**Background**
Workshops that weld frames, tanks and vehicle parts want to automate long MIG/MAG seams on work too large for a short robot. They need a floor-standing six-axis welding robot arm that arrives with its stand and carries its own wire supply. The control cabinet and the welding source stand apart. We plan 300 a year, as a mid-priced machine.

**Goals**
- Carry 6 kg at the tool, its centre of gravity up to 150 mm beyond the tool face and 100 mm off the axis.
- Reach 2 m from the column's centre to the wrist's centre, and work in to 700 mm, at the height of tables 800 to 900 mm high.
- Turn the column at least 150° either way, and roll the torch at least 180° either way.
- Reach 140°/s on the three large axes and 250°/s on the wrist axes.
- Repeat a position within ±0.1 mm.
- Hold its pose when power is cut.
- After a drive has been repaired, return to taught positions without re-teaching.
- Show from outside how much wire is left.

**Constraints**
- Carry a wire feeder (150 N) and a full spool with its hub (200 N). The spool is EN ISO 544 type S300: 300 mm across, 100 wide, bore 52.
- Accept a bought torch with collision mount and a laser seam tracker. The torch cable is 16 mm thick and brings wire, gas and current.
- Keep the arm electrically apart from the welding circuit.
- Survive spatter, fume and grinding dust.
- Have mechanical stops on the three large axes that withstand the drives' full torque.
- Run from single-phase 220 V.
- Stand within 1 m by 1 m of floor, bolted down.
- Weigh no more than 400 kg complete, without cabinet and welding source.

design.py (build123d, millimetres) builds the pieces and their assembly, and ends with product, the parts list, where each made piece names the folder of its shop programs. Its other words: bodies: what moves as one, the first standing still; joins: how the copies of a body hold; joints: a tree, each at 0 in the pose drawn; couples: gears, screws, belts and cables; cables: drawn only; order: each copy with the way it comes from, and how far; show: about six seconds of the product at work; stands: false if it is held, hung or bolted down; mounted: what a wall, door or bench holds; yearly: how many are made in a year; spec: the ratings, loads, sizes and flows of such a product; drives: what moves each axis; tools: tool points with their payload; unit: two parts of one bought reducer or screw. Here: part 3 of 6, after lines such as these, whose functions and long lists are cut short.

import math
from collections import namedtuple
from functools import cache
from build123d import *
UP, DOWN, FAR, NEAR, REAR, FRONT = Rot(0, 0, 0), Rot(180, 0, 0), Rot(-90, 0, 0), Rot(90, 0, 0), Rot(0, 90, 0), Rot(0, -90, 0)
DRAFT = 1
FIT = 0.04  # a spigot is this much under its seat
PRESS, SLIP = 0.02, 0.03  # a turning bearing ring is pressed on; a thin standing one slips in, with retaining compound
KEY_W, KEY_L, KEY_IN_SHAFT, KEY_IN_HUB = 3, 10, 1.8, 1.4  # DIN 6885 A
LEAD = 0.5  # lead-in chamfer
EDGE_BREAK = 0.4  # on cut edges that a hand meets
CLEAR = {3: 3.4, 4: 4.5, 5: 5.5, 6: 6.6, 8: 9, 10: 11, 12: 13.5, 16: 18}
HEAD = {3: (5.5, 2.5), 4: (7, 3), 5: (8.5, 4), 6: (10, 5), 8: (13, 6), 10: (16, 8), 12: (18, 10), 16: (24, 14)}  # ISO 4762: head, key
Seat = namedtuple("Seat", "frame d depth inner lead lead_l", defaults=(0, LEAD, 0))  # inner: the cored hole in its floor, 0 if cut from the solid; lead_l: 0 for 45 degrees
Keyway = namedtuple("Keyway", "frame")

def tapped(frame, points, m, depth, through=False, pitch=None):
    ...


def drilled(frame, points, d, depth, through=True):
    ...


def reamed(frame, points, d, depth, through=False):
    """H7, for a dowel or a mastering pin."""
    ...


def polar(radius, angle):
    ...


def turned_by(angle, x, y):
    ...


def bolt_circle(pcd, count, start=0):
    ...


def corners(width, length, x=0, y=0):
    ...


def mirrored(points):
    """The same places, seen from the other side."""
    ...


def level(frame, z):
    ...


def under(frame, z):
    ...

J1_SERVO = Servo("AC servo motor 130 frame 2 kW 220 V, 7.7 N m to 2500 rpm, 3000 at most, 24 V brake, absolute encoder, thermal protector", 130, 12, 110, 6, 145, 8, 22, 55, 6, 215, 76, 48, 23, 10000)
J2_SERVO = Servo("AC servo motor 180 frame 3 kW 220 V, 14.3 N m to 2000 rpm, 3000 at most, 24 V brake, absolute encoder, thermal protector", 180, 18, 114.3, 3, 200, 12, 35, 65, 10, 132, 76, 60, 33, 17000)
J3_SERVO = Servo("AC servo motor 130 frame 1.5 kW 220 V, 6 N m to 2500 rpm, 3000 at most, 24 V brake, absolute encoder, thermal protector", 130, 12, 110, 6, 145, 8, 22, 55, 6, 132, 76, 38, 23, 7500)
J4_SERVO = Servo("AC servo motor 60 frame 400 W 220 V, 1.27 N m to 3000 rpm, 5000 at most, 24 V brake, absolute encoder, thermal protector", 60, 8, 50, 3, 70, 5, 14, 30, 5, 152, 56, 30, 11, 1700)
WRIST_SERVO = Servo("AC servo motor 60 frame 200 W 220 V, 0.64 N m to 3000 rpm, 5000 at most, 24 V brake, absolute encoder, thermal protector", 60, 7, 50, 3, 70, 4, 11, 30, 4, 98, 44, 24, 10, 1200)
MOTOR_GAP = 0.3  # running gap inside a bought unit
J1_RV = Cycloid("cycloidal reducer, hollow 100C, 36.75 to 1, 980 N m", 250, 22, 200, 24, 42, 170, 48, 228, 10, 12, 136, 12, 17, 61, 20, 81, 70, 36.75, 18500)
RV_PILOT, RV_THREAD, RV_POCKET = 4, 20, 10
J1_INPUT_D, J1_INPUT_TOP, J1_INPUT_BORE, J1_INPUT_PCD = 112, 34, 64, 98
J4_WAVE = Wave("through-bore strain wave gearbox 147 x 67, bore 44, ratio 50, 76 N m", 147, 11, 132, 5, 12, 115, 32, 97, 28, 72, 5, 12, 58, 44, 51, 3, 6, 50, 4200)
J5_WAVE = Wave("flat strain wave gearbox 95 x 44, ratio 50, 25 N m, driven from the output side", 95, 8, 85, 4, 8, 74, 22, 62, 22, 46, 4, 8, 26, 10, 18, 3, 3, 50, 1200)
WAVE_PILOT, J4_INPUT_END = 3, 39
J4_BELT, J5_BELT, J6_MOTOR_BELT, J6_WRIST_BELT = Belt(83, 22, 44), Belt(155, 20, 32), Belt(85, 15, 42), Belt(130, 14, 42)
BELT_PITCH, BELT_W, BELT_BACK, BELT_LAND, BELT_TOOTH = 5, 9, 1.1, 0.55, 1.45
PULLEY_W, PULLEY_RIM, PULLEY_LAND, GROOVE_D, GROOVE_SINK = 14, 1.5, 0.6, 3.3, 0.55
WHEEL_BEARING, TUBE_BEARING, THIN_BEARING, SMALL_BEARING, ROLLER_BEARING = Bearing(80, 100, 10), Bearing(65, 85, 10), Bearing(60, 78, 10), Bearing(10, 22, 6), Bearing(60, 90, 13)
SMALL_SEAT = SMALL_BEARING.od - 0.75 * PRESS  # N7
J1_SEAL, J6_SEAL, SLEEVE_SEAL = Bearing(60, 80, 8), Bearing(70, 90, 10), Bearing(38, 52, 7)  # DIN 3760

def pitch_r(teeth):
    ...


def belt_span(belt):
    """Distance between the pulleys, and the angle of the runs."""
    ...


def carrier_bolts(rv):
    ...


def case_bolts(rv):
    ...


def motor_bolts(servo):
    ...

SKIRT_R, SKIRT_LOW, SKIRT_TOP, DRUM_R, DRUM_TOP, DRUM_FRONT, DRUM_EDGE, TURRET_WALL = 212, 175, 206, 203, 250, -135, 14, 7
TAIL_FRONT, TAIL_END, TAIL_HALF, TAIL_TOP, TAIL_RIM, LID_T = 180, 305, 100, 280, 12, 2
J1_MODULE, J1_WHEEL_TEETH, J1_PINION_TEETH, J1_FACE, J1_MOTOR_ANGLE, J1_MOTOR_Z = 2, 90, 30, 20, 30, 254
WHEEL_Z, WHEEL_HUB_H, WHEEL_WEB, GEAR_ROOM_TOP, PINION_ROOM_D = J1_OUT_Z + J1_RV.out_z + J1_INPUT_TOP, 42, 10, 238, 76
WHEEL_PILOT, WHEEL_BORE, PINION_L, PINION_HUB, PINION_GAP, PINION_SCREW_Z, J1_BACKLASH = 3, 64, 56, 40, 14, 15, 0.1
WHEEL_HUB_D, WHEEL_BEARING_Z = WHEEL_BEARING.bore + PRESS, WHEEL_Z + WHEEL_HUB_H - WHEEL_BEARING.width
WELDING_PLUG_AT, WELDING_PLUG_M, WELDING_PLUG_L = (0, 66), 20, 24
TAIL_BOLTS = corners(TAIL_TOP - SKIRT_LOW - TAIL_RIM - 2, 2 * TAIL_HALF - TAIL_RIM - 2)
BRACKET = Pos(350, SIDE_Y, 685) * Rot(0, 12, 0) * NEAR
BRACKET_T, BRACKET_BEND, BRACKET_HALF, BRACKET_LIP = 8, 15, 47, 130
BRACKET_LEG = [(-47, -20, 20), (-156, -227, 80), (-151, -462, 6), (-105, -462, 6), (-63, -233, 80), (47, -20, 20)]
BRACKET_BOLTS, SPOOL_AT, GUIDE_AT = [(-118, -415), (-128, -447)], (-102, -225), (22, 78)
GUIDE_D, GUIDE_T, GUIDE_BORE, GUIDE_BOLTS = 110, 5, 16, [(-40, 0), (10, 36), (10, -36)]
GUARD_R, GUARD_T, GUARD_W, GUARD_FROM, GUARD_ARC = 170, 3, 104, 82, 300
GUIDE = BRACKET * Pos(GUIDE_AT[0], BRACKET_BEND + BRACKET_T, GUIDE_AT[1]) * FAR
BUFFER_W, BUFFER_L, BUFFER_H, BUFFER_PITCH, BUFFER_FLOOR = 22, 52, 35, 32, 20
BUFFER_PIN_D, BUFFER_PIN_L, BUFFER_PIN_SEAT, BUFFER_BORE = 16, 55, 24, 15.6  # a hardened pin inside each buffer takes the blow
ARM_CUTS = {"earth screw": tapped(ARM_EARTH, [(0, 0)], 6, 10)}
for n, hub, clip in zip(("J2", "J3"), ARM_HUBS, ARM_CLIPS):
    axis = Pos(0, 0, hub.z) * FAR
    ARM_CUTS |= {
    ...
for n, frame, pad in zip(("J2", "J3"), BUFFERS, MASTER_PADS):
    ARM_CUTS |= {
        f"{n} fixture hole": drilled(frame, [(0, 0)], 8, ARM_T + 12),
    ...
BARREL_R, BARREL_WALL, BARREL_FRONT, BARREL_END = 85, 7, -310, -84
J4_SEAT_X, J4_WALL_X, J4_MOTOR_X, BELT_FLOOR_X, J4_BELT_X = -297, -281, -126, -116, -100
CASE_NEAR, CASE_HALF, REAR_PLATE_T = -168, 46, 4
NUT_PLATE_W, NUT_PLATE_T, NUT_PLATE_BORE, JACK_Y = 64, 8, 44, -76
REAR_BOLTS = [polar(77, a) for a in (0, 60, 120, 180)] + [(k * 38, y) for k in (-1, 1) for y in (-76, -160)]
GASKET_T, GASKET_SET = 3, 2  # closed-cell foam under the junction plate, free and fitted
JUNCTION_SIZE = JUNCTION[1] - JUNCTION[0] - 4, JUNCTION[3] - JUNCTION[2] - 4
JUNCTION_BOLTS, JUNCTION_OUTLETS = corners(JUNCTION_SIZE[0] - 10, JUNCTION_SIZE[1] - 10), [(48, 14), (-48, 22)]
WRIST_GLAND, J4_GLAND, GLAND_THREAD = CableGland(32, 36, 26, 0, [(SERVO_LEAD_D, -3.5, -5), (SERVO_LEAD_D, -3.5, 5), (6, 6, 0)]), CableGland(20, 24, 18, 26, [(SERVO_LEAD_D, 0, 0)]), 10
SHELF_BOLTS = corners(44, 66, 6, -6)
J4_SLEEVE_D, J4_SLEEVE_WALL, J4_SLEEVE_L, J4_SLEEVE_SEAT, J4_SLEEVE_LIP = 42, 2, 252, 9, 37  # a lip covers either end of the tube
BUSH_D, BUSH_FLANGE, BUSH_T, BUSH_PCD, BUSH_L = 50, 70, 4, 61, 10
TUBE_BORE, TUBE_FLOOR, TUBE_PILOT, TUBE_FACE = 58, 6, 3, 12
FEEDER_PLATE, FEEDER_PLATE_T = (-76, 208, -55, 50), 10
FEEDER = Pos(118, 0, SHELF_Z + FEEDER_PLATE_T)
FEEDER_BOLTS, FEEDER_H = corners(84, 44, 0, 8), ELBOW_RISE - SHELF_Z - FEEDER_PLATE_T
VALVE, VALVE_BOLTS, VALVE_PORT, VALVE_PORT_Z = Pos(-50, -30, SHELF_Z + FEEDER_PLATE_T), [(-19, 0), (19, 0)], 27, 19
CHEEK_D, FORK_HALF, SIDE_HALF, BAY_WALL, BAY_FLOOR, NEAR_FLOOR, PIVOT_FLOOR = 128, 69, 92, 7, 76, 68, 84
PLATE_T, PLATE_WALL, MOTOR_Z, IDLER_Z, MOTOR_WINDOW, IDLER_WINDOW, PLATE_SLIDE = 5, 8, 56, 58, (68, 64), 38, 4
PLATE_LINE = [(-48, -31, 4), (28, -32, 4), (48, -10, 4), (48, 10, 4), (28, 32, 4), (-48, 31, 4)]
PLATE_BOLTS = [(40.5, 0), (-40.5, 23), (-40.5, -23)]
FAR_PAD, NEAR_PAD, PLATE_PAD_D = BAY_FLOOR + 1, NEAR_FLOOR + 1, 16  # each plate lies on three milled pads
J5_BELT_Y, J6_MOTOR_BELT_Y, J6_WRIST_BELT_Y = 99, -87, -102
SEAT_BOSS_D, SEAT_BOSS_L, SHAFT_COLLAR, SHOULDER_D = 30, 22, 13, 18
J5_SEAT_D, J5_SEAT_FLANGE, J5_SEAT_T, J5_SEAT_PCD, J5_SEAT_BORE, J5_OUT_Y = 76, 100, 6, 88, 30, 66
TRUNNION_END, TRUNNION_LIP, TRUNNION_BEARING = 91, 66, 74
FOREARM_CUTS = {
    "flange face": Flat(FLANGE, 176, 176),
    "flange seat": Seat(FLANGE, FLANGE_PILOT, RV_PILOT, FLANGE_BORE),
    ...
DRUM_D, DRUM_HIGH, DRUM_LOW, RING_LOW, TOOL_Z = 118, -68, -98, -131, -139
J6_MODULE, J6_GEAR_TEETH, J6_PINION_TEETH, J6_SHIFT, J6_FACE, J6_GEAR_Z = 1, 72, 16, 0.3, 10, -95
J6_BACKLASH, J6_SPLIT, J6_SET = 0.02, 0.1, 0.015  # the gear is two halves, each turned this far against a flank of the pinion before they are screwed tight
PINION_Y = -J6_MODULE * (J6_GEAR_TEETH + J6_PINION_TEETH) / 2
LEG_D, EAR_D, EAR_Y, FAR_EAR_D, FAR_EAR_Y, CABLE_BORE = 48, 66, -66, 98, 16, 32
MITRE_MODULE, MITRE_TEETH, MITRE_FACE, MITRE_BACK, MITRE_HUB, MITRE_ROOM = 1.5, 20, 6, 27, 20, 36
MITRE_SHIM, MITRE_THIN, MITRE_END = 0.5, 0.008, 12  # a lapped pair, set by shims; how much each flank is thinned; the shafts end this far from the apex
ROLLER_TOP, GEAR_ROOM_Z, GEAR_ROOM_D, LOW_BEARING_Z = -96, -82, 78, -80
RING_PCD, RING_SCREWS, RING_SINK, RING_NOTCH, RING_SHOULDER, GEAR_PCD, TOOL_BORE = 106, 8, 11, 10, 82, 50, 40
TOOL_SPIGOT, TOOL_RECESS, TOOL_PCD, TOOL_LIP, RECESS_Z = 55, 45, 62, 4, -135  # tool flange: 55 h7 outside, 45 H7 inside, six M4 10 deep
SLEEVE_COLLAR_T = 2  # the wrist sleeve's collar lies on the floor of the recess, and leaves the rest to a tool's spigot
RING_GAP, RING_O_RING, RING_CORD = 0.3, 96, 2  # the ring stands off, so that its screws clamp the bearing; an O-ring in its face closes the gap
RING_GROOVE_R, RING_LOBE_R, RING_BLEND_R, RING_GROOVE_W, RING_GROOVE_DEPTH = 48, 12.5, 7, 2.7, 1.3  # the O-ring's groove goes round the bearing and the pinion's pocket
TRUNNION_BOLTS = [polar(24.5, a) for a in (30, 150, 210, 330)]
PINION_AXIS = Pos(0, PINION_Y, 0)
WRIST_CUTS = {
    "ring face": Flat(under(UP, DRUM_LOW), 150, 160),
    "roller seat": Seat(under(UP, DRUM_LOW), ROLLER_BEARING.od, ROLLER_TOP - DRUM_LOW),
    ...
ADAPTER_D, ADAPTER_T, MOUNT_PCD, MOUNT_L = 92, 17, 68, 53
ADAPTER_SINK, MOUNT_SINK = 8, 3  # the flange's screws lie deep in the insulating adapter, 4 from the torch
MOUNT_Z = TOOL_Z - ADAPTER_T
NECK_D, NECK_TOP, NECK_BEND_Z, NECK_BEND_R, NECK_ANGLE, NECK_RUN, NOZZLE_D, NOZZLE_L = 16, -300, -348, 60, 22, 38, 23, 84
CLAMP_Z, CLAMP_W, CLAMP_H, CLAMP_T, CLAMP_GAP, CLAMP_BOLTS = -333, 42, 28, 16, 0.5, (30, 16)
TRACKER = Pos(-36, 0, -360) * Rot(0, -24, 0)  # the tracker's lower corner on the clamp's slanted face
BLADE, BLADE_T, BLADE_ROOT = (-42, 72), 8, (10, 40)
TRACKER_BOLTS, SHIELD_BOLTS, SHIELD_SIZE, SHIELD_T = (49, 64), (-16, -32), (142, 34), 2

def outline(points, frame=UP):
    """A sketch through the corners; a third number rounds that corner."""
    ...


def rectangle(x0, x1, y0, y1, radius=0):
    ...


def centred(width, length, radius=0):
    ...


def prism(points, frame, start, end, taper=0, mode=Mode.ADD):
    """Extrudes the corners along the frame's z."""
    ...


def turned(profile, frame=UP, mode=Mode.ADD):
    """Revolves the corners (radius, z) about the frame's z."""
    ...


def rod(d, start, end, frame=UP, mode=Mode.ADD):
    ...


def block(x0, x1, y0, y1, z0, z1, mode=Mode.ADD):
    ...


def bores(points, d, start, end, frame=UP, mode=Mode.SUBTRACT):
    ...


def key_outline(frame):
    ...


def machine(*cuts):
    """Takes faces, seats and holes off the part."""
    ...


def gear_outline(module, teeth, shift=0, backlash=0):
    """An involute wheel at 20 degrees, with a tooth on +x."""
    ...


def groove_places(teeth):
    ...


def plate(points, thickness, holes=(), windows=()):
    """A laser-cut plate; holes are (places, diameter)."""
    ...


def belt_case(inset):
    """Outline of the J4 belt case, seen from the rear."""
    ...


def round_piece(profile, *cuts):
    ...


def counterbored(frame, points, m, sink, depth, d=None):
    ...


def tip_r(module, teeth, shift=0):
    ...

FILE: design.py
def cut_teeth(module, teeth, start, end, shift=0, backlash=J1_BACKLASH):
    """Hobs the gaps out of a turned blank."""
    with BuildSketch(Plane.XY.offset(start)) as gaps:
        Circle(tip_r(module, teeth, shift) + 1)
        add(gear_outline(module, teeth, shift, backlash), mode=Mode.SUBTRACT)
    extrude(gaps.sketch, end - start, mode=Mode.SUBTRACT)


def j1_wheel_profile():
    low, high, hub, tip, pilot = -WHEEL_PILOT, J1_FACE - WHEEL_PILOT, WHEEL_HUB_D / 2, tip_r(J1_MODULE, J1_WHEEL_TEETH), J1_INPUT_D / 2
    shoulder = WHEEL_HUB_H - WHEEL_BEARING.width
    return [(WHEEL_BORE / 2, 0), (pilot, 0), (pilot, low + LEAD), (pilot + LEAD, low), (tip, low), (tip, high), (hub + 3, high), (hub + 3, shoulder), (hub, shoulder),
            (hub, WHEEL_HUB_H - LEAD), (hub - LEAD, WHEEL_HUB_H), (WHEEL_BORE / 2, WHEEL_HUB_H)]


WHEEL_BOLTS = bolt_circle(J1_INPUT_PCD, 6)
WHEEL_HOLES = counterbored(level(UP, J1_FACE - WHEEL_PILOT), WHEEL_BOLTS, 5, J1_FACE - WHEEL_PILOT - WHEEL_WEB, J1_FACE - WHEEL_PILOT)


def make_j1_wheel():
    with BuildPart() as wheel:
        turned(j1_wheel_profile())
        cut_teeth(J1_MODULE, J1_WHEEL_TEETH, -WHEEL_PILOT, J1_FACE - WHEEL_PILOT)
        machine(*WHEEL_HOLES)
    return wheel.part


def key_top(servo):
    return servo.shaft / 2 + 0.4 * servo.key


PINION_TEETH_Z = PINION_L - J1_FACE - 2
PINION_SCREW = tapped(Pos(-PINION_HUB / 2, 0, PINION_SCREW_Z) * FRONT, [(0, 0)], 6, (PINION_HUB - J1_SERVO.shaft) / 2 + 0.5, True)


def j1_pinion_profile():
    bore, tip = J1_SERVO.shaft / 2, tip_r(J1_MODULE, J1_PINION_TEETH)
    return [(bore + LEAD, 0), (PINION_HUB / 2, 0), (PINION_HUB / 2, PINION_TEETH_Z), (tip, PINION_TEETH_Z), (tip, PINION_L), (bore, PINION_L), (bore, LEAD)]


def make_j1_pinion():
    with BuildPart() as pinion:
        turned(j1_pinion_profile())
        cut_teeth(J1_MODULE, J1_PINION_TEETH, PINION_TEETH_Z, PINION_L)
        block(0, key_top(J1_SERVO) + 0.3, -J1_SERVO.key / 2, J1_SERVO.key / 2, 0, PINION_L, Mode.SUBTRACT)  # keyway, DIN 6885
        machine(PINION_SCREW)
    return pinion.part


def make_tail_lid():
    return plate(centred(TAIL_TOP - SKIRT_LOW, 2 * TAIL_HALF, 4), LID_T, [(TAIL_BOLTS, CLEAR[5]), ([(0, 0)], GROMMET_HOLE), ([WELDING_PLUG_AT], WELDING_PLUG_M + 0.5)])


GROMMET_HOLE, GROMMET_BORE = 20, 15
BUFFER_BUSH_D, BUFFER_BUSH_FLANGE, BUFFER_BOLTS = 9, 11, ARM_CUTS["J2 buffer screws"].points
BUFFER_HOLES = drilled(level(UP, BUFFER_H), BUFFER_BOLTS, BUFFER_BUSH_D - 0.4, BUFFER_H), drilled(level(UP, BUFFER_H), BUFFER_BOLTS, BUFFER_BUSH_FLANGE + 0.5, BUFFER_H - BUFFER_FLOOR + 1, False)


def make_buffer():
    with BuildPart() as buffer:
        prism(centred(BUFFER_W, BUFFER_L, 7), UP, 0, BUFFER_H, taper=DRAFT)
        machine(*BUFFER_HOLES, drilled(level(UP, BUFFER_H), [(0, 0)], 8, BUFFER_H))
        rod(BUFFER_BORE, 0, BUFFER_PIN_L - BUFFER_PIN_SEAT, mode=Mode.SUBTRACT)  # grips its pin
    return buffer.part


def make_buffer_bush():  # the screw clamps this, not the rubber
    r, flange = BUFFER_BUSH_D / 2, BUFFER_BUSH_FLANGE / 2
    return round_piece([(3.2, 0), (r, 0), (r, BUFFER_FLOOR - 1), (flange, BUFFER_FLOOR - 1), (flange, BUFFER_FLOOR), (3.2, BUFFER_FLOOR)])


def make_rear_plate():
    with BuildPart() as lid:
        extrude(belt_case(0), REAR_PLATE_T)
        bores(REAR_BOLTS, CLEAR[4], 0, REAR_PLATE_T)
        rod(BUSH_D + 0.3, 0, REAR_PLATE_T, mode=Mode.SUBTRACT)
        machine(BUSH_SCREWS)
    return lid.part


BUSH_SCREWS = tapped(level(UP, REAR_PLATE_T), bolt_circle(BUSH_PCD, 3), 3, REAR_PLATE_T, True)
BUSH_HOLES = drilled(level(UP, BUSH_T), BUSH_SCREWS.points, CLEAR[3], BUSH_T)


def bush_profile():
    bore, lip, end = J4_SLEEVE_D / 2 + 0.2, J4_SLEEVE_LIP / 2, J4_SEAT_X - J4_WAVE.out_z - J4_SLEEVE_SEAT + J4_SLEEVE_L - BARREL_END - REAR_PLATE_T + 1
    return [(bore + 1, -BUSH_L), (BUSH_D / 2, -BUSH_L), (BUSH_D / 2, 0), (BUSH_FLANGE / 2, 0), (BUSH_FLANGE / 2, BUSH_T), (lip + 3.5, BUSH_T), (lip + 1, BUSH_T - 1), (lip, BUSH_T - 3.5), (lip, end), (bore, end), (bore, 1 - BUSH_L)]


def make_sleeve_bush():
    return round_piece(bush_profile(), BUSH_HOLES)


def make_j4_sleeve():
    with BuildPart() as sleeve:
        rod(J4_SLEEVE_D, 0, J4_SLEEVE_L)
        Hole(J4_SLEEVE_D / 2 - J4_SLEEVE_WALL)
    return sleeve.part


TUBE_START = J4_SEAT_X + J4_INPUT_END
TUBE_L = J4_BELT_X + TUBE_FACE / 2 - TUBE_START
TUBE_HOLES = drilled(DOWN, bolt_circle(J4_WAVE.in_pcd, J4_WAVE.in_n), CLEAR[J4_WAVE.in_m], TUBE_FLOOR)

def drive_tube_profile():
    seat, shoulder, tip, pilot = (TUBE_BEARING.bore + PRESS) / 2, BELT_FLOOR_X - TUBE_START, pitch_r(J4_BELT.large) - PULLEY_LAND, J4_WAVE.shaft / 2
    return [(J4_WAVE.bore / 2, 0), (pilot, 0), (pilot, LEAD - TUBE_PILOT), (pilot + LEAD, -TUBE_PILOT), (seat - 0.3, -TUBE_PILOT), (seat - 0.3, shoulder - 12), (seat, shoulder - 11), (seat, shoulder), (tip, shoulder),
            (tip, TUBE_L), (TUBE_BORE / 2, TUBE_L), (TUBE_BORE / 2, TUBE_FLOOR), (J4_WAVE.bore / 2, TUBE_FLOOR)]


def make_drive_tube():
    with BuildPart() as tube:
        turned(drive_tube_profile())
        bores(groove_places(J4_BELT.large), GROOVE_D, TUBE_L - TUBE_FACE, TUBE_L)  # HTD 5M
        machine(TUBE_HOLES)
    return tube.part


NUT_PLATE_HOLES = tapped(level(UP, NUT_PLATE_T), motor_bolts(J4_SERVO), J4_SERVO.m, NUT_PLATE_T, True)
JACK_HOLE = tapped(Pos(0, NUT_PLATE_W / 2, NUT_PLATE_T / 2) * FAR, [(0, 0)], 4, (NUT_PLATE_W - NUT_PLATE_BORE) / 2, True)


def make_nut_plate():
    with BuildPart() as slider:
        add(plate(centred(NUT_PLATE_W, NUT_PLATE_W, 4), NUT_PLATE_T, [([(0, 0)], NUT_PLATE_BORE)]))
        machine(NUT_PLATE_HOLES, JACK_HOLE)
    return slider.part


def make_junction_plate():
    return plate(centred(*JUNCTION_SIZE, 3), LID_T, [(JUNCTION_BOLTS, CLEAR[4]), *[([at], gland.m + 0.5) for at, gland in zip(JUNCTION_OUTLETS, (WRIST_GLAND, J4_GLAND))]])


def make_junction_gasket():
    (x, y), ear = JUNCTION_BOLTS[0], 11
    window = [(i * u, k * v) for i, k in ((1, 1), (-1, 1), (-1, -1), (1, -1)) for u, v in ((x, y - ear), (x - ear, y))[::i * k]]
    return plate(centred(*JUNCTION_SIZE, 3), GASKET_T, [(JUNCTION_BOLTS, CLEAR[4])], [window])


def shifted(points, frame):
    return [(x + frame.position.X, y + frame.position.Y) for x, y in points]


FEEDER_HOLES = drilled(level(UP, FEEDER_PLATE_T), SHELF_BOLTS + shifted(FEEDER_BOLTS, FEEDER), CLEAR[6], FEEDER_PLATE_T)
VALVE_SCREWS = tapped(level(UP, FEEDER_PLATE_T), shifted(VALVE_BOLTS, VALVE), 4, FEEDER_PLATE_T, True)


def make_feeder_plate():
    return plate(rectangle(*FEEDER_PLATE, 6), FEEDER_PLATE_T, [(holes.points, holes.d) for holes in (FEEDER_HOLES, VALVE_SCREWS)])


def slots():
    with BuildSketch() as sketch:
        with Locations(*PLATE_BOLTS):
            SlotCenterToCenter(PLATE_SLIDE, CLEAR[4])
    return sketch.sketch


MOTOR_PLATE_HOLES = tapped(DOWN, motor_bolts(WRIST_SERVO), WRIST_SERVO.m, PLATE_T, True)


def make_motor_plate():
    with BuildPart() as slider:
        add(plate(PLATE_LINE, PLATE_T, [([(0, 0)], WRIST_SERVO.spigot + 0.3)]))
        extrude(slots(), PLATE_T, mode=Mode.SUBTRACT)
        machine(MOTOR_PLATE_HOLES)
    return slider.part


IDLER_CUTS = (drilled(level(UP, PLATE_T), [(0, 0)], SHOULDER_D, PLATE_T + SEAT_BOSS_L), Seat(level(UP, PLATE_T), SMALL_SEAT, SMALL_BEARING.width, SHOULDER_D),
              Seat(under(UP, -SEAT_BOSS_L), SMALL_SEAT, SMALL_BEARING.width, SHOULDER_D))


def make_bearing_seat():
    with BuildPart() as seat:
        prism(PLATE_LINE, UP, 0, PLATE_T)
        rod(SEAT_BOSS_D, -SEAT_BOSS_L, 0)
        extrude(slots(), PLATE_T, mode=Mode.SUBTRACT)
        machine(*IDLER_CUTS)
    return seat.part


def shaft_profile(start, collar_from, collar_to, end):
    r = SMALL_BEARING.bore / 2
    return [(0, start), (r - LEAD, start), (r, start + LEAD), (r, collar_from), (SHAFT_COLLAR / 2, collar_from), (SHAFT_COLLAR / 2, collar_to), (r, collar_to), (r, end - LEAD), (r - LEAD, end), (0, end)]


IDLER_SHAFT = -SEAT_BOSS_L - 0.1, PLATE_T, -J6_MOTOR_BELT_Y - NEAR_PAD - PULLEY_W / 2, -J6_WRIST_BELT_Y - NEAR_PAD + PULLEY_W / 2
IDLER_END = tapped(under(UP, IDLER_SHAFT[0]), [(0, 0)], 4, 9)  # the washer seats on the shaft, and leaves the bearings their play
INPUT_SHAFT = MITRE_END - PINION_Y, TRUNNION_END, -J6_WRIST_BELT_Y - PULLEY_W / 2, -J6_WRIST_BELT_Y + PULLEY_W / 2
INPUT_END, PINION_END = tapped(under(UP, INPUT_SHAFT[0]), [(0, 0)], 4, 9), tapped(level(UP, -MITRE_END), [(0, 0)], 4, 9)  # an end screw draws mitre gear, shim, bearings and spacer against the collar


def keyways(*heights):
    """In line on the shaft's -x side, opposite the hubs' set screws."""
    return [Keyway(Pos(-SMALL_BEARING.bore / 2, 0, z) * FRONT) for z in heights]


MITRE_KEY = MITRE_BACK - 7
IDLER_KEYS, INPUT_KEYS, PINION_KEYS = keyways(-J6_MOTOR_BELT_Y - NEAR_PAD, -J6_WRIST_BELT_Y - NEAR_PAD), keyways(MITRE_KEY - PINION_Y, -J6_WRIST_BELT_Y), keyways(-MITRE_KEY)


def make_idler_shaft():
    return round_piece(shaft_profile(*IDLER_SHAFT), IDLER_END, *IDLER_KEYS)


def make_input_shaft():
    return round_piece(shaft_profile(*INPUT_SHAFT), INPUT_END, *INPUT_KEYS)


def spacer_profile(length):  # between the inner rings of two small bearings
    return rectangle(SMALL_BEARING.bore / 2 + 0.1, SHAFT_COLLAR / 2, 0, length)


def j5_seat_profile():
    r, top, out = (J5_SEAT_D - FIT) / 2, PIVOT_FLOOR - J5_OUT_Y, J5_WAVE.out_d / 2
    return [(J5_SEAT_BORE / 2, 0), (out, 0), (out, LEAD - WAVE_PILOT), (out + LEAD, -WAVE_PILOT), (r - LEAD, -WAVE_PILOT), (r, LEAD - WAVE_PILOT), (r, top), (J5_SEAT_FLANGE / 2, top), (J5_SEAT_FLANGE / 2, top + J5_SEAT_T), (J5_SEAT_BORE / 2, top + J5_SEAT_T)]


J5_SEAT_TOP = PIVOT_FLOOR - J5_OUT_Y + J5_SEAT_T
J5_SEAT_HOLES = (*counterbored(level(UP, J5_SEAT_TOP), bolt_circle(J5_WAVE.out_pcd, J5_WAVE.out_n), J5_WAVE.out_m, 6, J5_SEAT_TOP),
                 *counterbored(level(UP, J5_SEAT_TOP), FOREARM_CUTS["J5 seat screws"].points, 4, 2, J5_SEAT_T))


def make_j5_seat():
    return round_piece(j5_seat_profile(), *J5_SEAT_HOLES)


J5_PULLEY_L = J5_BELT_Y + TUBE_FACE / 2 - J5_OUT_Y
J5_PULLEY_HOLES = counterbored(level(UP, J5_PULLEY_L), bolt_circle(J5_WAVE.in_pcd, J5_WAVE.in_n), J5_WAVE.in_m, 14, J5_PULLEY_L)


def j5_pulley_profile():
    pilot, hub, tip = (J5_WAVE.bore - FIT) / 2, J5_WAVE.shaft / 2, pitch_r(J5_BELT.large) - PULLEY_LAND
    return [(0, -WAVE_PILOT), (pilot - LEAD, -WAVE_PILOT), (pilot, LEAD - WAVE_PILOT), (pilot, 0), (hub, 0), (hub, J5_PULLEY_L - TUBE_FACE), (tip, J5_PULLEY_L - TUBE_FACE), (tip, J5_PULLEY_L), (0, J5_PULLEY_L)]


def make_j5_pulley():
    with BuildPart() as pulley:
        turned(j5_pulley_profile())
        bores(groove_places(J5_BELT.large), GROOVE_D, J5_PULLEY_L - TUBE_FACE, J5_PULLEY_L)  # HTD 5M
        machine(*J5_PULLEY_HOLES)
    return pulley.part


TRUNNION_L, TRUNNION_SEAT = TRUNNION_END + EAR_Y, EAR_Y - PINION_Y + MITRE_BACK
INPUT_SPACER_L, PINION_SPACER_L = TRUNNION_L - TRUNNION_SEAT - 2 * SMALL_BEARING.width, -MITRE_BACK - LOW_BEARING_Z - 2 * SMALL_BEARING.width
TRUNNION_HOLES = counterbored(level(UP, TRUNNION_L), TRUNNION_BOLTS, 4, 8, TRUNNION_L)


def trunnion_profile():
    pilot, r, lip, seat, w = (MITRE_ROOM - FIT) / 2, (THIN_BEARING.bore + PRESS) / 2, PIVOT_FLOOR + EAR_Y, SMALL_SEAT / 2, SMALL_BEARING.width
    return [(seat + 1, -WAVE_PILOT), (pilot - LEAD, -WAVE_PILOT), (pilot, LEAD - WAVE_PILOT), (pilot, 0), (r - LEAD, 0), (r, LEAD), (r, lip), (TRUNNION_LIP / 2, lip), (TRUNNION_LIP / 2, TRUNNION_L), (seat + LEAD, TRUNNION_L),
            (seat, TRUNNION_L - LEAD), (seat, TRUNNION_L - w), (SHOULDER_D / 2, TRUNNION_L - w), (SHOULDER_D / 2, TRUNNION_SEAT + w), (seat, TRUNNION_SEAT + w), (seat, TRUNNION_SEAT), (seat + 1, TRUNNION_SEAT - 1)]


def make_trunnion():
    return round_piece(trunnion_profile(), *TRUNNION_HOLES)


def pinion_shaft_profile():
    r, top, tip = SMALL_BEARING.bore / 2, J6_GEAR_Z + J6_FACE + 1, tip_r(J6_MODULE, J6_PINION_TEETH, J6_SHIFT)
    return [(0, J6_GEAR_Z), (tip, J6_GEAR_Z), (tip, top), (SHAFT_COLLAR / 2, top), (SHAFT_COLLAR / 2, LOW_BEARING_Z), (r, LOW_BEARING_Z), (r, -MITRE_END - LEAD), (r - LEAD, -MITRE_END), (0, -MITRE_END)]


def make_pinion_shaft():
    with BuildPart() as shaft:
        turned(pinion_shaft_profile())
        cut_teeth(J6_MODULE, J6_PINION_TEETH, J6_GEAR_Z, J6_GEAR_Z + J6_FACE + 1, J6_SHIFT, J6_BACKLASH)
        machine(PINION_END, *PINION_KEYS)
    return shaft.part


GEAR_PILOT_Z, GEAR_SPLIT_Z, GEAR_TOP, GEAR_RECESS_D, GEAR_RECESS = ROLLER_TOP - 3, J6_GEAR_Z + J6_FACE / 2, J6_GEAR_Z + J6_FACE, 58, 2
GEAR_JOINT_Z, GEAR_TIP = GEAR_SPLIT_Z - GEAR_RECESS, tip_r(J6_MODULE, J6_GEAR_TEETH, -J6_SHIFT)
J6_GEAR_HOLES = drilled(level(UP, GEAR_JOINT_Z), bolt_circle(GEAR_PCD, 6), CLEAR[4], GEAR_JOINT_Z - GEAR_PILOT_Z)
GEAR_RING_HOLES = counterbored(level(UP, GEAR_TOP), J6_GEAR_HOLES.points, 4, 2, GEAR_TOP - GEAR_JOINT_Z, 7.5)


def j6_gear_profile():
    pilot, recess = (ROLLER_BEARING.bore - FIT) / 2, GEAR_RECESS_D / 2
    return [(TOOL_BORE / 2, GEAR_PILOT_Z), (pilot - LEAD, GEAR_PILOT_Z), (pilot, GEAR_PILOT_Z + LEAD), (pilot, ROLLER_TOP), (pilot + 3.5, ROLLER_TOP), (pilot + 3.5, J6_GEAR_Z), (GEAR_TIP, J6_GEAR_Z), (GEAR_TIP, GEAR_SPLIT_Z),
            (recess, GEAR_SPLIT_Z), (recess, GEAR_JOINT_Z), (TOOL_BORE / 2, GEAR_JOINT_Z)]


def make_j6_gear():
    with BuildPart() as gear:
        turned(j6_gear_profile())
        cut_teeth(J6_MODULE, J6_GEAR_TEETH, J6_GEAR_Z, GEAR_SPLIT_Z, -J6_SHIFT, J6_BACKLASH)
        machine(J6_GEAR_HOLES)
    return gear.part


def gear_ring_profile():  # the upper half of the J6 gear
    pilot, low = (GEAR_RECESS_D - FIT / 2) / 2, GEAR_SPLIT_Z + J6_SPLIT
    return [(TOOL_BORE / 2, GEAR_JOINT_Z), (pilot - LEAD, GEAR_JOINT_Z), (pilot, GEAR_JOINT_Z + LEAD), (pilot, low), (GEAR_TIP, low), (GEAR_TIP, GEAR_TOP), (TOOL_BORE / 2, GEAR_TOP)]


def make_gear_ring():
    with BuildPart() as gear:
        turned(gear_ring_profile())
        cut_teeth(J6_MODULE, J6_GEAR_TEETH, GEAR_SPLIT_Z + J6_SPLIT, GEAR_TOP, -J6_SHIFT, J6_BACKLASH)
        machine(*GEAR_RING_HOLES)
    return gear.part


ROLLER_LOW, SEAL_TOP, RING_TOP = ROLLER_TOP - ROLLER_BEARING.width, RING_LOW + J6_SEAL.width + 1, DRUM_LOW - RING_GAP
RING_HOLES = drilled(under(UP, RING_LOW), WRIST_CUTS["ring screws"].points, CLEAR[4], DRUM_LOW - RING_LOW)
RING_MASTER = reamed(Pos(0, DRUM_D / 2, RING_LOW + 6) * FAR, [(0, 0)], 4, 6)


def bearing_ring_profile():
    r, seat = DRUM_D / 2, ROLLER_BEARING.od / 2
    return [(seat + LEAD, RING_LOW), (r - 1, RING_LOW), (r, RING_LOW + 1), (r, RING_TOP), (seat + LEAD, RING_TOP), (seat, RING_TOP - LEAD), (seat, ROLLER_LOW), (RING_SHOULDER / 2, ROLLER_LOW), (RING_SHOULDER / 2, SEAL_TOP),
            (seat, SEAL_TOP), (seat, RING_LOW + LEAD)]


def ring_groove_outline(out=0):
    """What the middle of the O-ring's groove encloses, or a line so far outside it."""
    pinion, from_axis, from_pinion = PINION_AXIS.position, RING_GROOVE_R + RING_BLEND_R, RING_LOBE_R + RING_BLEND_R
    y = (from_axis ** 2 - from_pinion ** 2 + PINION_Y ** 2) / (2 * PINION_Y)
    blend, r, lobe = Vector(math.sqrt(from_axis ** 2 - y ** 2), y), RING_GROOVE_R + out, RING_LOBE_R + out
    on_ring, on_lobe = blend * r / from_axis, pinion + (blend - pinion) * lobe / from_pinion
    with BuildSketch() as lobed:
        with BuildLine():
            RadiusArc((0, r), on_ring, r)
            RadiusArc(on_ring, on_lobe, out - RING_BLEND_R)
            RadiusArc(on_lobe, (0, PINION_Y - lobe), lobe)
            mirror(about=Plane.YZ)
        make_face()
    return lobed.sketch


def make_bearing_ring():
    with BuildPart() as ring:
        turned(bearing_ring_profile())
        with BuildSketch(Plane.XY.offset(RING_LOW)):  # notches for the screw heads
            with PolarLocations(RING_PCD / 2 + RING_NOTCH / 2, RING_SCREWS, 180 / RING_SCREWS):
                SlotCenterToCenter(RING_NOTCH, RING_NOTCH)
        extrude(amount=RING_SINK, mode=Mode.SUBTRACT)
        with BuildSketch(Plane.XY.offset(RING_TOP)):  # groove for the O-ring
            add(ring_groove_outline(RING_GROOVE_W / 2))
            add(ring_groove_outline(-RING_GROOVE_W / 2), mode=Mode.SUBTRACT)
        extrude(amount=-RING_GROOVE_DEPTH, mode=Mode.SUBTRACT)
        machine(RING_HOLES, RING_MASTER)
    return ring.part


def make_ring_o_ring():  # a round one, as it lies in the groove
    line = ring_groove_outline().wire()
    with BuildPart() as ring:
        with BuildSketch(Plane(line @ 0, z_dir=line % 0)):
            Circle(RING_CORD / 2)
        sweep(path=line)
    return ring.part


FLANGE_TOP = GEAR_PILOT_Z - 0.3
TOOL_HOLES = tapped(under(UP, TOOL_Z), bolt_circle(TOOL_PCD, 6), 4, 10), tapped(level(UP, FLANGE_TOP), bolt_circle(GEAR_PCD, 6, 180 / J6_GEAR_TEETH), 4, 9)
TOOL_DOWEL, TOOL_MASTER = reamed(under(UP, TOOL_Z), [polar(TOOL_PCD / 2, 90)], 4, 6), reamed(Pos(0, J6_SEAL.bore / 2, (TOOL_Z + RING_LOW) / 2) * FAR, [(0, 0)], 4, 6)


def tool_flange_profile():
    low, lip, r, seat = TOOL_Z - TOOL_LIP, (TOOL_SPIGOT - FIT) / 2, J6_SEAL.bore / 2, ROLLER_BEARING.bore / 2
    return [(TOOL_RECESS / 2 + LEAD, low), (lip - LEAD, low), (lip, low + LEAD), (lip, TOOL_Z), (r, TOOL_Z), (r, ROLLER_LOW - 2), (r - 0.7, ROLLER_LOW), (seat, ROLLER_LOW), (seat, FLANGE_TOP - LEAD), (seat - LEAD, FLANGE_TOP),
            (TOOL_BORE / 2, FLANGE_TOP), (TOOL_BORE / 2, RECESS_Z), (TOOL_RECESS / 2, RECESS_Z), (TOOL_RECESS / 2, low + LEAD)]


def make_tool_flange():
    return round_piece(tool_flange_profile(), *TOOL_HOLES, TOOL_DOWEL, TOOL_MASTER)


def wrist_sleeve_profile():  # parts the torch cable from the gear room: pressed into the flange below, and the track of a lip seal above
    bore, tight, track, collar, low, top = CABLE_BORE / 2, TOOL_BORE / 2 + 0.025, SLEEVE_SEAL.bore / 2, TOOL_RECESS / 2 - 0.5, RECESS_Z - SLEEVE_COLLAR_T, DRUM_HIGH - 1
    return [(bore + 1, low), (collar, low), (collar, RECESS_Z), (tight, RECESS_Z), (tight, RECESS_Z + 20), (track, RECESS_Z + 23), (track, top - 2), (track - 0.7, top), (bore + 1.8, top), (bore + 0.5, top - 1), (bore, top - 3), (bore, low + 1)]


def make_wrist_sleeve():
    return round_piece(wrist_sleeve_profile())


ADAPTER_HOLES = (*counterbored(under(UP, MOUNT_Z), TOOL_HOLES[0].points, 4, ADAPTER_SINK, ADAPTER_T), tapped(under(UP, MOUNT_Z), bolt_circle(MOUNT_PCD, 3, 30), 4, 11))
ADAPTER_DOWELS = reamed(level(UP, TOOL_Z), mirrored(TOOL_DOWEL.points), 4, 5), reamed(under(UP, MOUNT_Z), [polar(MOUNT_PCD / 2, 210)], 4, 5)  # to the flange and to the torch


def adapter_profile():
    r, seat, floor = ADAPTER_D / 2, TOOL_SPIGOT / 2, TOOL_Z - TOOL_LIP - 0.5
    return [(TOOL_BORE / 2 + LEAD, MOUNT_Z), (r - 1, MOUNT_Z), (r, MOUNT_Z + 1), (r, TOOL_Z - 1), (r - 1, TOOL_Z), (seat + LEAD, TOOL_Z), (seat, TOOL_Z - LEAD), (seat, floor), (TOOL_BORE / 2, floor), (TOOL_BORE / 2, MOUNT_Z + LEAD)]


def make_torch_adapter():
    return round_piece(adapter_profile(), *ADAPTER_HOLES, *ADAPTER_DOWELS)


def on_blade(x, z):
    at = (TRACKER * Pos(x, 0, z)).position
    return at.X, at.Z


CLAMP_MID = CLAMP_GAP + CLAMP_T / 2
CLAMP_LINE = [on_blade(0, BLADE[0]), on_blade(BLADE_T, BLADE[0]), (*on_blade(BLADE_T, BLADE_ROOT[0]), 3.5), (-CLAMP_W / 2, CLAMP_Z - CLAMP_H / 2), (CLAMP_W / 2, CLAMP_Z - CLAMP_H / 2), (CLAMP_W / 2, CLAMP_Z + CLAMP_H / 2),
              (*on_blade(BLADE_T, BLADE_ROOT[1]), 3.5), on_blade(BLADE_T, BLADE[1]), on_blade(0, BLADE[1])]
BLADE_FACE = TRACKER * Pos(0, CLAMP_MID, 0) * FRONT
CLAMP_SCREWS = tapped(level(NEAR, -CLAMP_GAP), corners(*CLAMP_BOLTS, 0, CLAMP_Z), 4, 10)
SHIELD_SCREWS = tapped(BLADE_FACE, [(z, 0) for z in SHIELD_BOLTS], 4, BLADE_T, True)
TRACKER_HOLES = drilled(BLADE_FACE, [(z, 0) for z in TRACKER_BOLTS], CLEAR[4], BLADE_T)
CAP_HOLES = counterbored(level(NEAR, CLAMP_GAP + CLAMP_T), CLAMP_SCREWS.points, 4, 4.5, CLAMP_T)


def make_tracker_clamp():
    with BuildPart() as clamp:
        prism(CLAMP_LINE, NEAR, -CLAMP_GAP - CLAMP_T, -CLAMP_GAP)
        rod(NECK_D, CLAMP_Z - CLAMP_H, CLAMP_Z + CLAMP_H, mode=Mode.SUBTRACT)
        machine(CLAMP_SCREWS, SHIELD_SCREWS, TRACKER_HOLES)
    return clamp.part


def make_clamp_cap():
    with BuildPart() as cap:
        prism(rectangle(-CLAMP_W / 2, CLAMP_W / 2, CLAMP_Z - CLAMP_H / 2, CLAMP_Z + CLAMP_H / 2), NEAR, CLAMP_GAP, CLAMP_GAP + CLAMP_T)
        rod(NECK_D, CLAMP_Z - CLAMP_H, CLAMP_Z + CLAMP_H, mode=Mode.SUBTRACT)
        machine(*CAP_HOLES)
    return cap.part


def make_spatter_shield():
    length, width = SHIELD_SIZE
    return plate(rectangle(-length - 6, -6, -width / 2, width / 2, 5), SHIELD_T, [(SHIELD_SCREWS.points, CLEAR[4])])


GUIDE_SCREWS = tapped(BRACKET.inverse() * GUIDE, GUIDE_BOLTS, 5, BRACKET_T, True)
WIRE_HOLE, AXLE_HOLE, SPACER_D = 30, 17, 30  # the axle is clamped through a steel spacer, not through the guard
GUARD_BOLTS = [(-10, -70), (32, 65)]  # from the axle
GUARD_SCREWS = tapped(Pos(*SPOOL_AT, BRACKET_T), GUARD_BOLTS, 4, BRACKET_T, True)


def make_spool_bracket():
    inner, outer = BRACKET_BEND, BRACKET_BEND + BRACKET_T
    with BuildPart() as bracket:
        prism([(BRACKET_HALF, 0), (-BRACKET_HALF, 0), *BRACKET_LEG], UP, 0, BRACKET_T)
        with BuildSketch(Plane.YZ):  # the bend and the lip
            with Locations((0, outer)):
                Circle(outer)
                Circle(inner, mode=Mode.SUBTRACT)
                Rectangle(outer, outer, align=(Align.MIN, Align.MAX), mode=Mode.INTERSECT)
            with Locations((inner, outer)):
                Rectangle(BRACKET_T, BRACKET_LIP - outer, align=(Align.MIN, Align.MIN))
        extrude(amount=BRACKET_HALF, both=True)
        fillet(bracket.edges().filter_by(Axis.Y).group_by(Axis.Z)[-1], 6)  # corners of the lip
        on_bend = lambda at: at.Y > -1 and at.Z < outer + 1 and abs(at.X) < BRACKET_HALF - 1
        chamfer([edge for edge in bracket.edges() if abs(edge.length - BRACKET_T) > 0.01 and not on_bend(edge @ 0.5)], EDGE_BREAK)  # the rims of both faces, without the lines across the sheet and along the bend
        bores(BRACKET_BOLTS, CLEAR[8], 0, BRACKET_T)
        bores([SPOOL_AT], AXLE_HOLE, 0, BRACKET_T)
        machine(GUIDE_SCREWS, GUARD_SCREWS, drilled(GUIDE_SCREWS.frame, [(0, 0)], WIRE_HOLE, BRACKET_T))
    return bracket.part


def disc(d, thickness, holes):
    with BuildPart() as sheet:
        rod(d, 0, thickness)
        for places, size in holes:
            bores(places, size, 0, thickness)
    return sheet.part


GUIDE_HOLES = drilled(level(UP, GUIDE_T), GUIDE_BOLTS, CLEAR[5], GUIDE_T), drilled(level(UP, GUIDE_T), [(0, 0)], GUIDE_BORE + 1, GUIDE_T)


def make_guide_disc():
    return disc(GUIDE_D, GUIDE_T, [(holes.points, holes.d) for holes in GUIDE_HOLES])


def make_guard_back():
    return disc(2 * GUARD_R + 4, GUARD_T, [([(0, 0)], SPACER_D + 0.5), (GUARD_BOLTS, CLEAR[4])])


def make_guard_band():
    with BuildPart() as band:
        revolve(outline(rectangle(GUARD_R - GUARD_T, GUARD_R, 0, GUARD_W), NEAR), Axis.Z, GUARD_ARC)
    return band.part


# ================================================================ bought units
def lead_turn(s):
    """The wrist motors' leads leave over a corner."""
    return Rot(0, 0, 45 * (s is WRIST_SERVO))


def servo_case(s):
    half, inner, tail = s.frame / 2, s.frame / 2 - s.notch, -s.body - s.cap_l
    quarter = [(half, inner, 2), (inner, inner, s.notch / 3), (inner, half, 2)]
    with BuildPart() as case:
        prism(centred(s.frame, s.frame), UP, -s.flange, 0)
        rod(1.3 * s.frame, -s.flange, 0, mode=Mode.INTERSECT)
        bores(motor_bolts(s), CLEAR[s.m], -s.flange, 0)
        turned([(0, 0), (s.spigot / 2 - FIT / 2, 0), (s.spigot / 2 - FIT / 2, s.pilot - LEAD), (s.spigot / 2 - LEAD, s.pilot), (0, s.pilot)])
        prism([(*turned_by(a, x, y), r) for a in (0, 90, 180, 270) for x, y, r in quarter], UP, -s.body, -s.flange)
        turned([(0, tail), (s.cap_d / 2, tail, 4), (s.cap_d / 2, -s.body), (0, -s.body)])  # encoder cap
        if s in SERVO_PLUGS:
            with Locations(*[Rot(0, 0, a) * Pos(half, k * inner / 4.6, -0.42 * s.body) for a in (0, 180) for k in (-4, -3, -2, 2, 3, 4)]):  # cooling ribs
                Box(5, s.frame / 60, 0.5 * s.body, mode=Mode.SUBTRACT)
            prism(centred(0.62 * s.frame, 0.46 * s.frame, 8), UP, -s.body - 0.35 * s.cap_l, -s.body)  # brake cover
            with Locations(*[(k * s.frame / 20, side * 0.23 * s.frame, -s.body - 0.2 * s.cap_l) for k in range(-4, 5) for side in (-1, 1)]):  # its fins
                Box(s.frame / 50, 4, 0.3 * s.cap_l, mode=Mode.SUBTRACT)
            for x, y in corners(2 * inner - 16, s.frame - 16):  # heads of the tie screws
                rod(s.frame / 20, -s.body - 2, -s.body, Pos(x, y))
                hexagon(s.frame / 40, -s.body - 2, -s.body, Pos(x, y), Mode.SUBTRACT)
            for z, d, _ in SERVO_PLUGS[s]:
                block(0, half + 8 if z < s.body else s.cap_d / 2 + 22, -d / 2 - 2, d / 2 + 2, -z - d / 2 - 1, -z + d / 2 + 1)
        else:
            prism(rectangle(0, half - 1, -7, 7), lead_turn(s), tail + 5, -s.body)  # lead outlet
        turned([(0, s.pilot), (s.shaft / 2 + MOTOR_GAP, s.pilot), (s.shaft / 2 + MOTOR_GAP, -s.flange - 4), (0.41 * s.frame, -s.flange - 4), (0.41 * s.frame, 7 - s.body), (s.shaft / 2 + MOTOR_GAP, 7 - s.body),
                (s.shaft / 2 + MOTOR_GAP, -s.body - 3), (s.cap_d / 2 - 3, -s.body - 3), (s.cap_d / 2 - 3, tail + 4), (0, tail + 4)], mode=Mode.SUBTRACT)
    return case.part


SERVO_PLUGS = {J1_SERVO: ((170, 30, 105), (242, 22, 84)), J2_SERVO: ((76, 42, 182), (156, 30, 150)), J3_SERVO: ((82, 32, 124), (148, 20, 76))}  # behind the flange, across, out to the elbow


def servo_stack(s):
    """Where the windings begin and end, and where the brake disc turns."""
    front = -s.flange - 4
    return front - 0.06 * s.body, front - 0.5 * s.body, 7 - 0.84 * s.body


def servo_stator(s):
    front, back, _ = servo_stack(s)
    bore, out, head = 0.24 * s.frame + 0.6, 0.41 * s.frame, 0.05 * s.body
    return round_piece([(bore, front), (bore + 2, front), (bore + 2, front + head), (out - 3, front + head), (out - 3, front), (out, front), (out, back), (out - 3, back), (out - 3, back - head), (bore + 2, back - head), (bore + 2, back), (bore, back)])


def servo_brake(s):
    _, _, disc_z = servo_stack(s)
    hub, rim, out = s.shaft / 2 + 2, 0.3 * s.frame + MOTOR_GAP, 0.41 * s.frame
    return round_piece([(hub, 7 - s.body), (out, 7 - s.body), (out, disc_z + 5.5), (hub, disc_z + 5.5), (hub, disc_z + 3 + MOTOR_GAP), (rim, disc_z + 3 + MOTOR_GAP), (rim, disc_z - MOTOR_GAP), (hub, disc_z - MOTOR_GAP)])


def servo_encoder(s):
    z = -s.body - s.cap_l + 7
    with BuildPart() as board:
        rod(s.cap_d - 6, z, z + 1.6)
        block(-4, 4, -4, 4, z + 1.6, z + 3)
    return board.part


def end_thread(s):
    return 8 if s.shaft > 30 else 6


def servo_rotor(s):
    front, back, disc_z = servo_stack(s)
    r, tail = s.shaft / 2, -s.body - s.cap_l + 11
    with BuildPart() as rotor:
        turned([(0, tail), (s.cap_d / 3, tail), (s.cap_d / 3, tail + 2), (r, tail + 2), (r, disc_z), (0.3 * s.frame, disc_z), (0.3 * s.frame, disc_z + 3), (r, disc_z + 3), (r, back), (0.24 * s.frame, back),
                (0.24 * s.frame, front), (r, front), (r, s.reach - LEAD), (r - LEAD, s.reach), (0, s.reach)])
        block(0, key_top(s), -s.key / 2, s.key / 2, 18 if s in SERVO_PLUGS else s.pilot + 2, s.reach - 3)  # key, DIN 6885
        if s in SERVO_PLUGS:
            rod(end_thread(s), s.reach - 20, s.reach, mode=Mode.SUBTRACT)
    return rotor.part


def servo_plugs(s):
    with BuildPart() as plugs:  # keyed circular elbow plugs: power with brake, and encoder
        for z, d, out in SERVO_PLUGS[s]:
            start, axis = s.frame / 2 + 8 if z < s.body else s.cap_d / 2 + 22, level(UP, -z)
            turned([(0, start), (d / 2, start), (d / 2, start + (out - start) * 0.45), (0.42 * d, start + (out - start) * 0.45), (0.42 * d, out + 0.42 * d, 0.35 * d), (0, out + 0.42 * d)], axis * REAR)
            turned([(0, 0), (0.38 * d, 0), (0.38 * d, 0.7 * d), (0.46 * d, 0.7 * d), (0.46 * d, 1.1 * d), (0.3 * d, 1.3 * d), (0, 1.3 * d)], axis * Pos(out, 0, 0) * FAR)
    return plugs.part


RV_BALL, RV_HOLD, RV_HUB, RV_CORD, RV_GROOVE, RV_GROOVE_Z = 4.5, 13, 26, 3, 2.3, -8


def rv_races(rv, radius, mode):
    for z in (7 - rv.below, rv.nose - 15):
        with Locations((0, 0, z)):
            Torus(rv.out_d / 2 + MOTOR_GAP / 2, radius, mode=mode)


def rv_case(rv):
    r, bore = (rv.spigot - FIT) / 2, rv.out_d / 2 + MOTOR_GAP
    groove = [(r - depth, RV_GROOVE_Z + z) for depth, z in ((0, -2), (RV_GROOVE, -2), (RV_GROOVE, 2), (0, 2))]
    with BuildPart() as case:
        turned([(bore, -rv.below), (r - 1, -rv.below), (r, 1 - rv.below), *groove, (r, 0), (rv.flange_d / 2, 0), (rv.flange_d / 2, rv.flange_t), (r, rv.flange_t), (r, rv.nose),
                (bore + 7, rv.nose), (bore + 7, rv.nose - 7), (bore, rv.nose - 7)])
        rv_races(rv, RV_BALL, Mode.SUBTRACT)
        bores(case_bolts(rv), CLEAR[rv.case_m], 0, rv.flange_t)
    return case.part


def rv_bearings(rv):
    with BuildPart() as rows:  # the pair of angular contact main bearings
        rv_races(rv, RV_BALL, Mode.ADD)
    return rows.part


def rv_lip(rv):
    r, z = rv.out_d / 2, rv.nose - 7
    return round_piece([(r, z + 1.5), (r + 1.5, z + 0.5), (r + 2.5, z + 5), (r + 5.5, z + 5), (r + 5.5, z), (r + 7.3, z), (r + 7.3, z + 7), (r + 1.2, z + 7)])


def rv_o_ring(rv):
    with BuildPart() as ring:  # in the spigot's groove
        with Locations((0, 0, RV_GROOVE_Z)):
            Torus((rv.spigot - FIT + RV_CORD) / 2 - RV_GROOVE, RV_CORD / 2)
    return ring.part


def rv_pocket(rv):
    return (-rv.below, RV_POCKET - rv.below) if rv is J1_RV else (rv.out_z - RV_POCKET, rv.out_z)


def rv_cranks_at(rv):
    return bolt_circle(2 * rv.crank, 3)


def rv_pillars(rv):
    return bolt_circle(0.85 * rv.out_pcd, 3, 60)


def rv_carrier(rv):
    r = rv.out_d / 2 - FIT / 2
    with BuildPart() as carrier:
        rod(2 * r, -rv.below, RV_HOLD - rv.below)
        turned([(0, rv.out_z - RV_HUB), (r, rv.out_z - RV_HUB), (r, rv.out_z - LEAD), (r - LEAD, rv.out_z), (0, rv.out_z)])
        bores(rv_pillars(rv), 0.16 * rv.out_d, 1 - rv.below, rv.out_z - 1, mode=Mode.ADD)
        rv_races(rv, RV_BALL + 0.1, Mode.SUBTRACT)
        rod(rv.bore, -rv.below, rv.out_z, mode=Mode.SUBTRACT)
        rod(rv.sun + 3, *rv_pocket(rv), mode=Mode.SUBTRACT)
        bores(rv_cranks_at(rv), 2 * rv.planet + 2, *rv_pocket(rv))
        bores(rv_cranks_at(rv), 0.1 * rv.out_d, -rv.below, rv.out_z - 1)
        bores(carrier_bolts(rv), rv.out_m, rv.out_z - RV_THREAD, rv.out_z)
    return carrier.part


def rv_layers(rv):
    low, high = RV_HOLD - rv.below + 0.5, rv.out_z - RV_HUB - 0.5
    return (1.5, low, (low + high) / 2 - 0.25), (-1.5, (low + high) / 2 + 0.25, high)

def rv_discs(rv):
    with BuildPart() as discs:  # two cycloid discs, half a turn apart
        for throw, low, high in rv_layers(rv):
            rod(rv.out_d - 4, low, high, Pos(throw, 0))
            bores(rv_cranks_at(rv), 0.13 * rv.out_d, low, high, Pos(throw, 0))
        bores(rv_pillars(rv), 0.16 * rv.out_d + 4, -rv.below, rv.out_z)
        rod(rv.bore + 4, -rv.below, rv.out_z, mode=Mode.SUBTRACT)
    return discs.part


def rv_cranks(rv):
    low, high = rv_pocket(rv)
    with BuildPart() as cranks:  # three crankshafts, each with its planet
        bores(rv_cranks_at(rv), 0.1 * rv.out_d, 2 - rv.below, rv.out_z - 2, mode=Mode.ADD)
        bores(rv_cranks_at(rv), 2 * rv.planet, low + 1, high - 1, mode=Mode.ADD)
        for throw, low, high in rv_layers(rv):
            bores(rv_cranks_at(rv), 0.13 * rv.out_d, low, high, Pos(throw, 0), Mode.ADD)
    return cranks.part


END_GRIP = 14


def rv_input(rv, s, motor_z):
    tip, sleeve = motor_z + s.reach, rv.bore / 2 - MOTOR_GAP
    with BuildPart() as gear:
        turned([(s.shaft / 2 + LEAD, motor_z + 9), (sleeve, motor_z + 9), (sleeve, tip + 6), (rv.sun / 2, tip + 6), (rv.sun / 2, rv.out_z - 1), (0, rv.out_z - 1), (0, tip), (s.shaft / 2, tip), (s.shaft / 2, motor_z + 9 + LEAD)])
        block(0, key_top(s) + 0.3, -s.key / 2, s.key / 2, motor_z, tip, Mode.SUBTRACT)
        rod(CLEAR[end_thread(s)], tip, rv.out_z, mode=Mode.SUBTRACT)
        rod(HEAD[end_thread(s)][0] + 1, tip + END_GRIP, rv.out_z, mode=Mode.SUBTRACT)
    return gear.part


def make_j1_centre_gear():
    rv, flange = J1_RV, (J1_INPUT_D - FIT) / 2
    with BuildPart() as gear:
        turned([(J1_INPUT_BORE / 2, -J1_INPUT_TOP), (flange, -J1_INPUT_TOP), (flange, -rv.below - 0.5), (rv.sun / 2, -rv.below - 0.5), (rv.sun / 2, RV_POCKET - rv.below - MOTOR_GAP),
                (rv.bore / 2 - MOTOR_GAP, RV_POCKET - rv.below - MOTOR_GAP), (rv.bore / 2 - MOTOR_GAP, rv.out_z - 12), (J1_INPUT_BORE / 2, rv.out_z - 12)])
        bores(WHEEL_BOLTS, 5, -J1_INPUT_TOP, 8 - J1_INPUT_TOP)
    return gear.part


def wave_rollers(w, gap):
    r, z = w.out_d / 2, (w.out_z - 2) / 2
    return [(r + gap, z + 3 + gap), (r + 3 + 1.4 * gap, z), (r + gap, z - 3 - gap)]


def wave_housing(w):
    r, top, shaft, out, cup = (w.body - FIT) / 2, w.out_z - WAVE_PILOT - 1, w.shaft / 2 + MOTOR_GAP, w.out_d / 2 + MOTOR_GAP, 0.36 * w.body + MOTOR_GAP
    with BuildPart() as housing:  # with the circular spline
        turned([(shaft, -w.below), (r - 0.8, -w.below), (r, 0.8 - w.below), (r, 0), (w.flange_d / 2, 0), (w.flange_d / 2, w.flange_t), (r, w.flange_t), (r, top), (out, top), *wave_rollers(w, MOTOR_GAP), (out, 2),
                (cup + 3, 2), (cup + 3, 16 - w.below), (cup, 16 - w.below), (cup, 5 - w.below), (shaft, 5 - w.below)])
        bores(bolt_circle(w.pcd, w.count), CLEAR[w.m], 0, w.flange_t)
    return housing.part


def wave_output(w):
    shaft, out, cup = w.shaft / 2 + MOTOR_GAP, (w.out_d - FIT) / 2, 0.36 * w.body
    with BuildPart() as output:  # crossed roller ring and flexspline
        turned([(shaft, w.out_z), (out - LEAD, w.out_z), (out, w.out_z - LEAD), *wave_rollers(w, 0), (out, 2.3), (cup, 2.3), (cup, 6 - w.below), (cup - 1, 6 - w.below), (cup - 1, 2.3), (shaft, 2.3)])
        bores(bolt_circle(w.out_pcd, w.out_n), w.out_m, w.out_z - 2.2 * w.out_m, w.out_z)
    return output.part


def wave_ends(w):
    """The input shaft's driven end, and the other one."""
    return (-J4_INPUT_END, w.out_z - 2) if w is J4_WAVE else (w.out_z, -w.below)


def wave_input(w):
    driven, free = wave_ends(w)
    with BuildPart() as shaft:
        rod(w.shaft - FIT, driven, free)
        rod(0.72 * w.body - 2 - 2 * MOTOR_GAP, 5 + MOTOR_GAP - w.below, 15 - w.below)  # wave generator
        Hole(w.bore / 2)
        bores(bolt_circle(w.in_pcd, w.in_n), w.in_m, driven, driven + math.copysign(8, free))
    return shaft.part


def belt_point(belt, s, out):
    """The point s along the pitch line, from the top of the small pulley toward the large one, and out beyond it."""
    (span, a), r1, r2 = belt_span(belt), pitch_r(belt.small), pitch_r(belt.large)
    run, wrap, s = span * math.cos(a), r2 * (math.pi + 2 * a), s % (belt.teeth * BELT_PITCH)
    if s < run:
        return s * math.cos(a) - (r1 + out) * math.sin(a), s * math.sin(a) + (r1 + out) * math.cos(a)
    if s < run + wrap:
        x, y = polar(r2 + out, 90 + math.degrees(a - (s - run) / r2))
        return span + x, y
    if s < 2 * run + wrap:
        x, y = belt_point(belt, 2 * run + wrap - s - 1e-9, out)
        return x, -y
    return polar(r1 + out, -90 - math.degrees(a + (s - 2 * run - wrap) / r1))


def timing_belt(belt, shift):
    span, a = belt_span(belt)
    small, large = (polar(pitch_r(n) + BELT_BACK, 90 + math.degrees(a)) for n in (belt.small, belt.large))
    tooth = [(-1.35, 0), (-0.75, BELT_TOOTH + 0.25), (0.75, BELT_TOOTH + 0.25), (1.35, 0)]
    with BuildPart() as loop:
        with BuildSketch():
            with BuildLine():
                Line(small, (span + large[0], large[1]))
                ThreePointArc((span + large[0], large[1]), (span + pitch_r(belt.large) + BELT_BACK, 0), (span + large[0], -large[1]))
                Line((span + large[0], -large[1]), (small[0], -small[1]))
                ThreePointArc((small[0], -small[1]), (-pitch_r(belt.small) - BELT_BACK, 0), small)
            make_face()
            add(Face(Wire.make_polygon([belt_point(belt, shift + k * BELT_PITCH + u, -BELT_LAND - depth) for k in range(belt.teeth) for u, depth in tooth][::-1])), mode=Mode.SUBTRACT)
        extrude(amount=BELT_W / 2, both=True)
    return loop.part


def hub_keyway(start, end):
    block(-SMALL_BEARING.bore / 2 - KEY_IN_HUB, 0, -KEY_W / 2, KEY_W / 2, start, end, Mode.SUBTRACT)


def make_key():
    with BuildPart() as key:
        extrude(key_outline(UP), KEY_W)
        chamfer(key.edges().filter_by(Plane.XY), 0.2)
    return key.part


def timing_pulley(teeth, bore, flanged):
    """Only the small pulley of a belt has flanges: the belt slides on to the large one from the side."""
    tip, face = pitch_r(teeth) - PULLEY_LAND, PULLEY_W / 2 - PULLEY_RIM * flanged
    with BuildPart() as pulley:
        rod(2 * tip, -face, face)
        bores(groove_places(teeth), GROOVE_D, -face, face)
        for side in (-1, 1) * flanged:
            rod(2 * tip + 4.8, side * face, side * PULLEY_W / 2)
        Hole(bore / 2)
    return pulley.part


def shaft_pulley(teeth, flanged):
    with BuildPart() as pulley:
        add(timing_pulley(teeth, SMALL_BEARING.bore, flanged))
        rod(3, 0, pitch_r(teeth), REAR, Mode.SUBTRACT)
        hub_keyway(-PULLEY_W, PULLEY_W)
    return pulley.part


J4_HUB_L, J5_HUB_L, J6_HUB_L = 12, 10, 6


def motor_pulley(belt, s, hub):
    """Keyed, with its hub toward the motor and a set screw on the key."""
    with BuildPart() as pulley:
        add(timing_pulley(belt.small, s.shaft, True))
        turned(rectangle(s.shaft / 2, s.shaft, -PULLEY_W / 2 - hub, -PULLEY_W / 2))
        block(0, key_top(s) + 0.2, -s.key / 2, s.key / 2, -PULLEY_W - hub, PULLEY_W, Mode.SUBTRACT)
        rod(3, 0, s.shaft, level(UP, -(PULLEY_W + hub) / 2) * REAR, Mode.SUBTRACT)
    return pulley.part


def grub(bore, length, z=0):
    with BuildPart() as screw:
        rod(3, bore / 2, bore / 2 + length, level(UP, z) * REAR)
    return screw.part


def hub_grub(s, hub):
    return grub(2 * key_top(s), 4, -(PULLEY_W + hub) / 2)
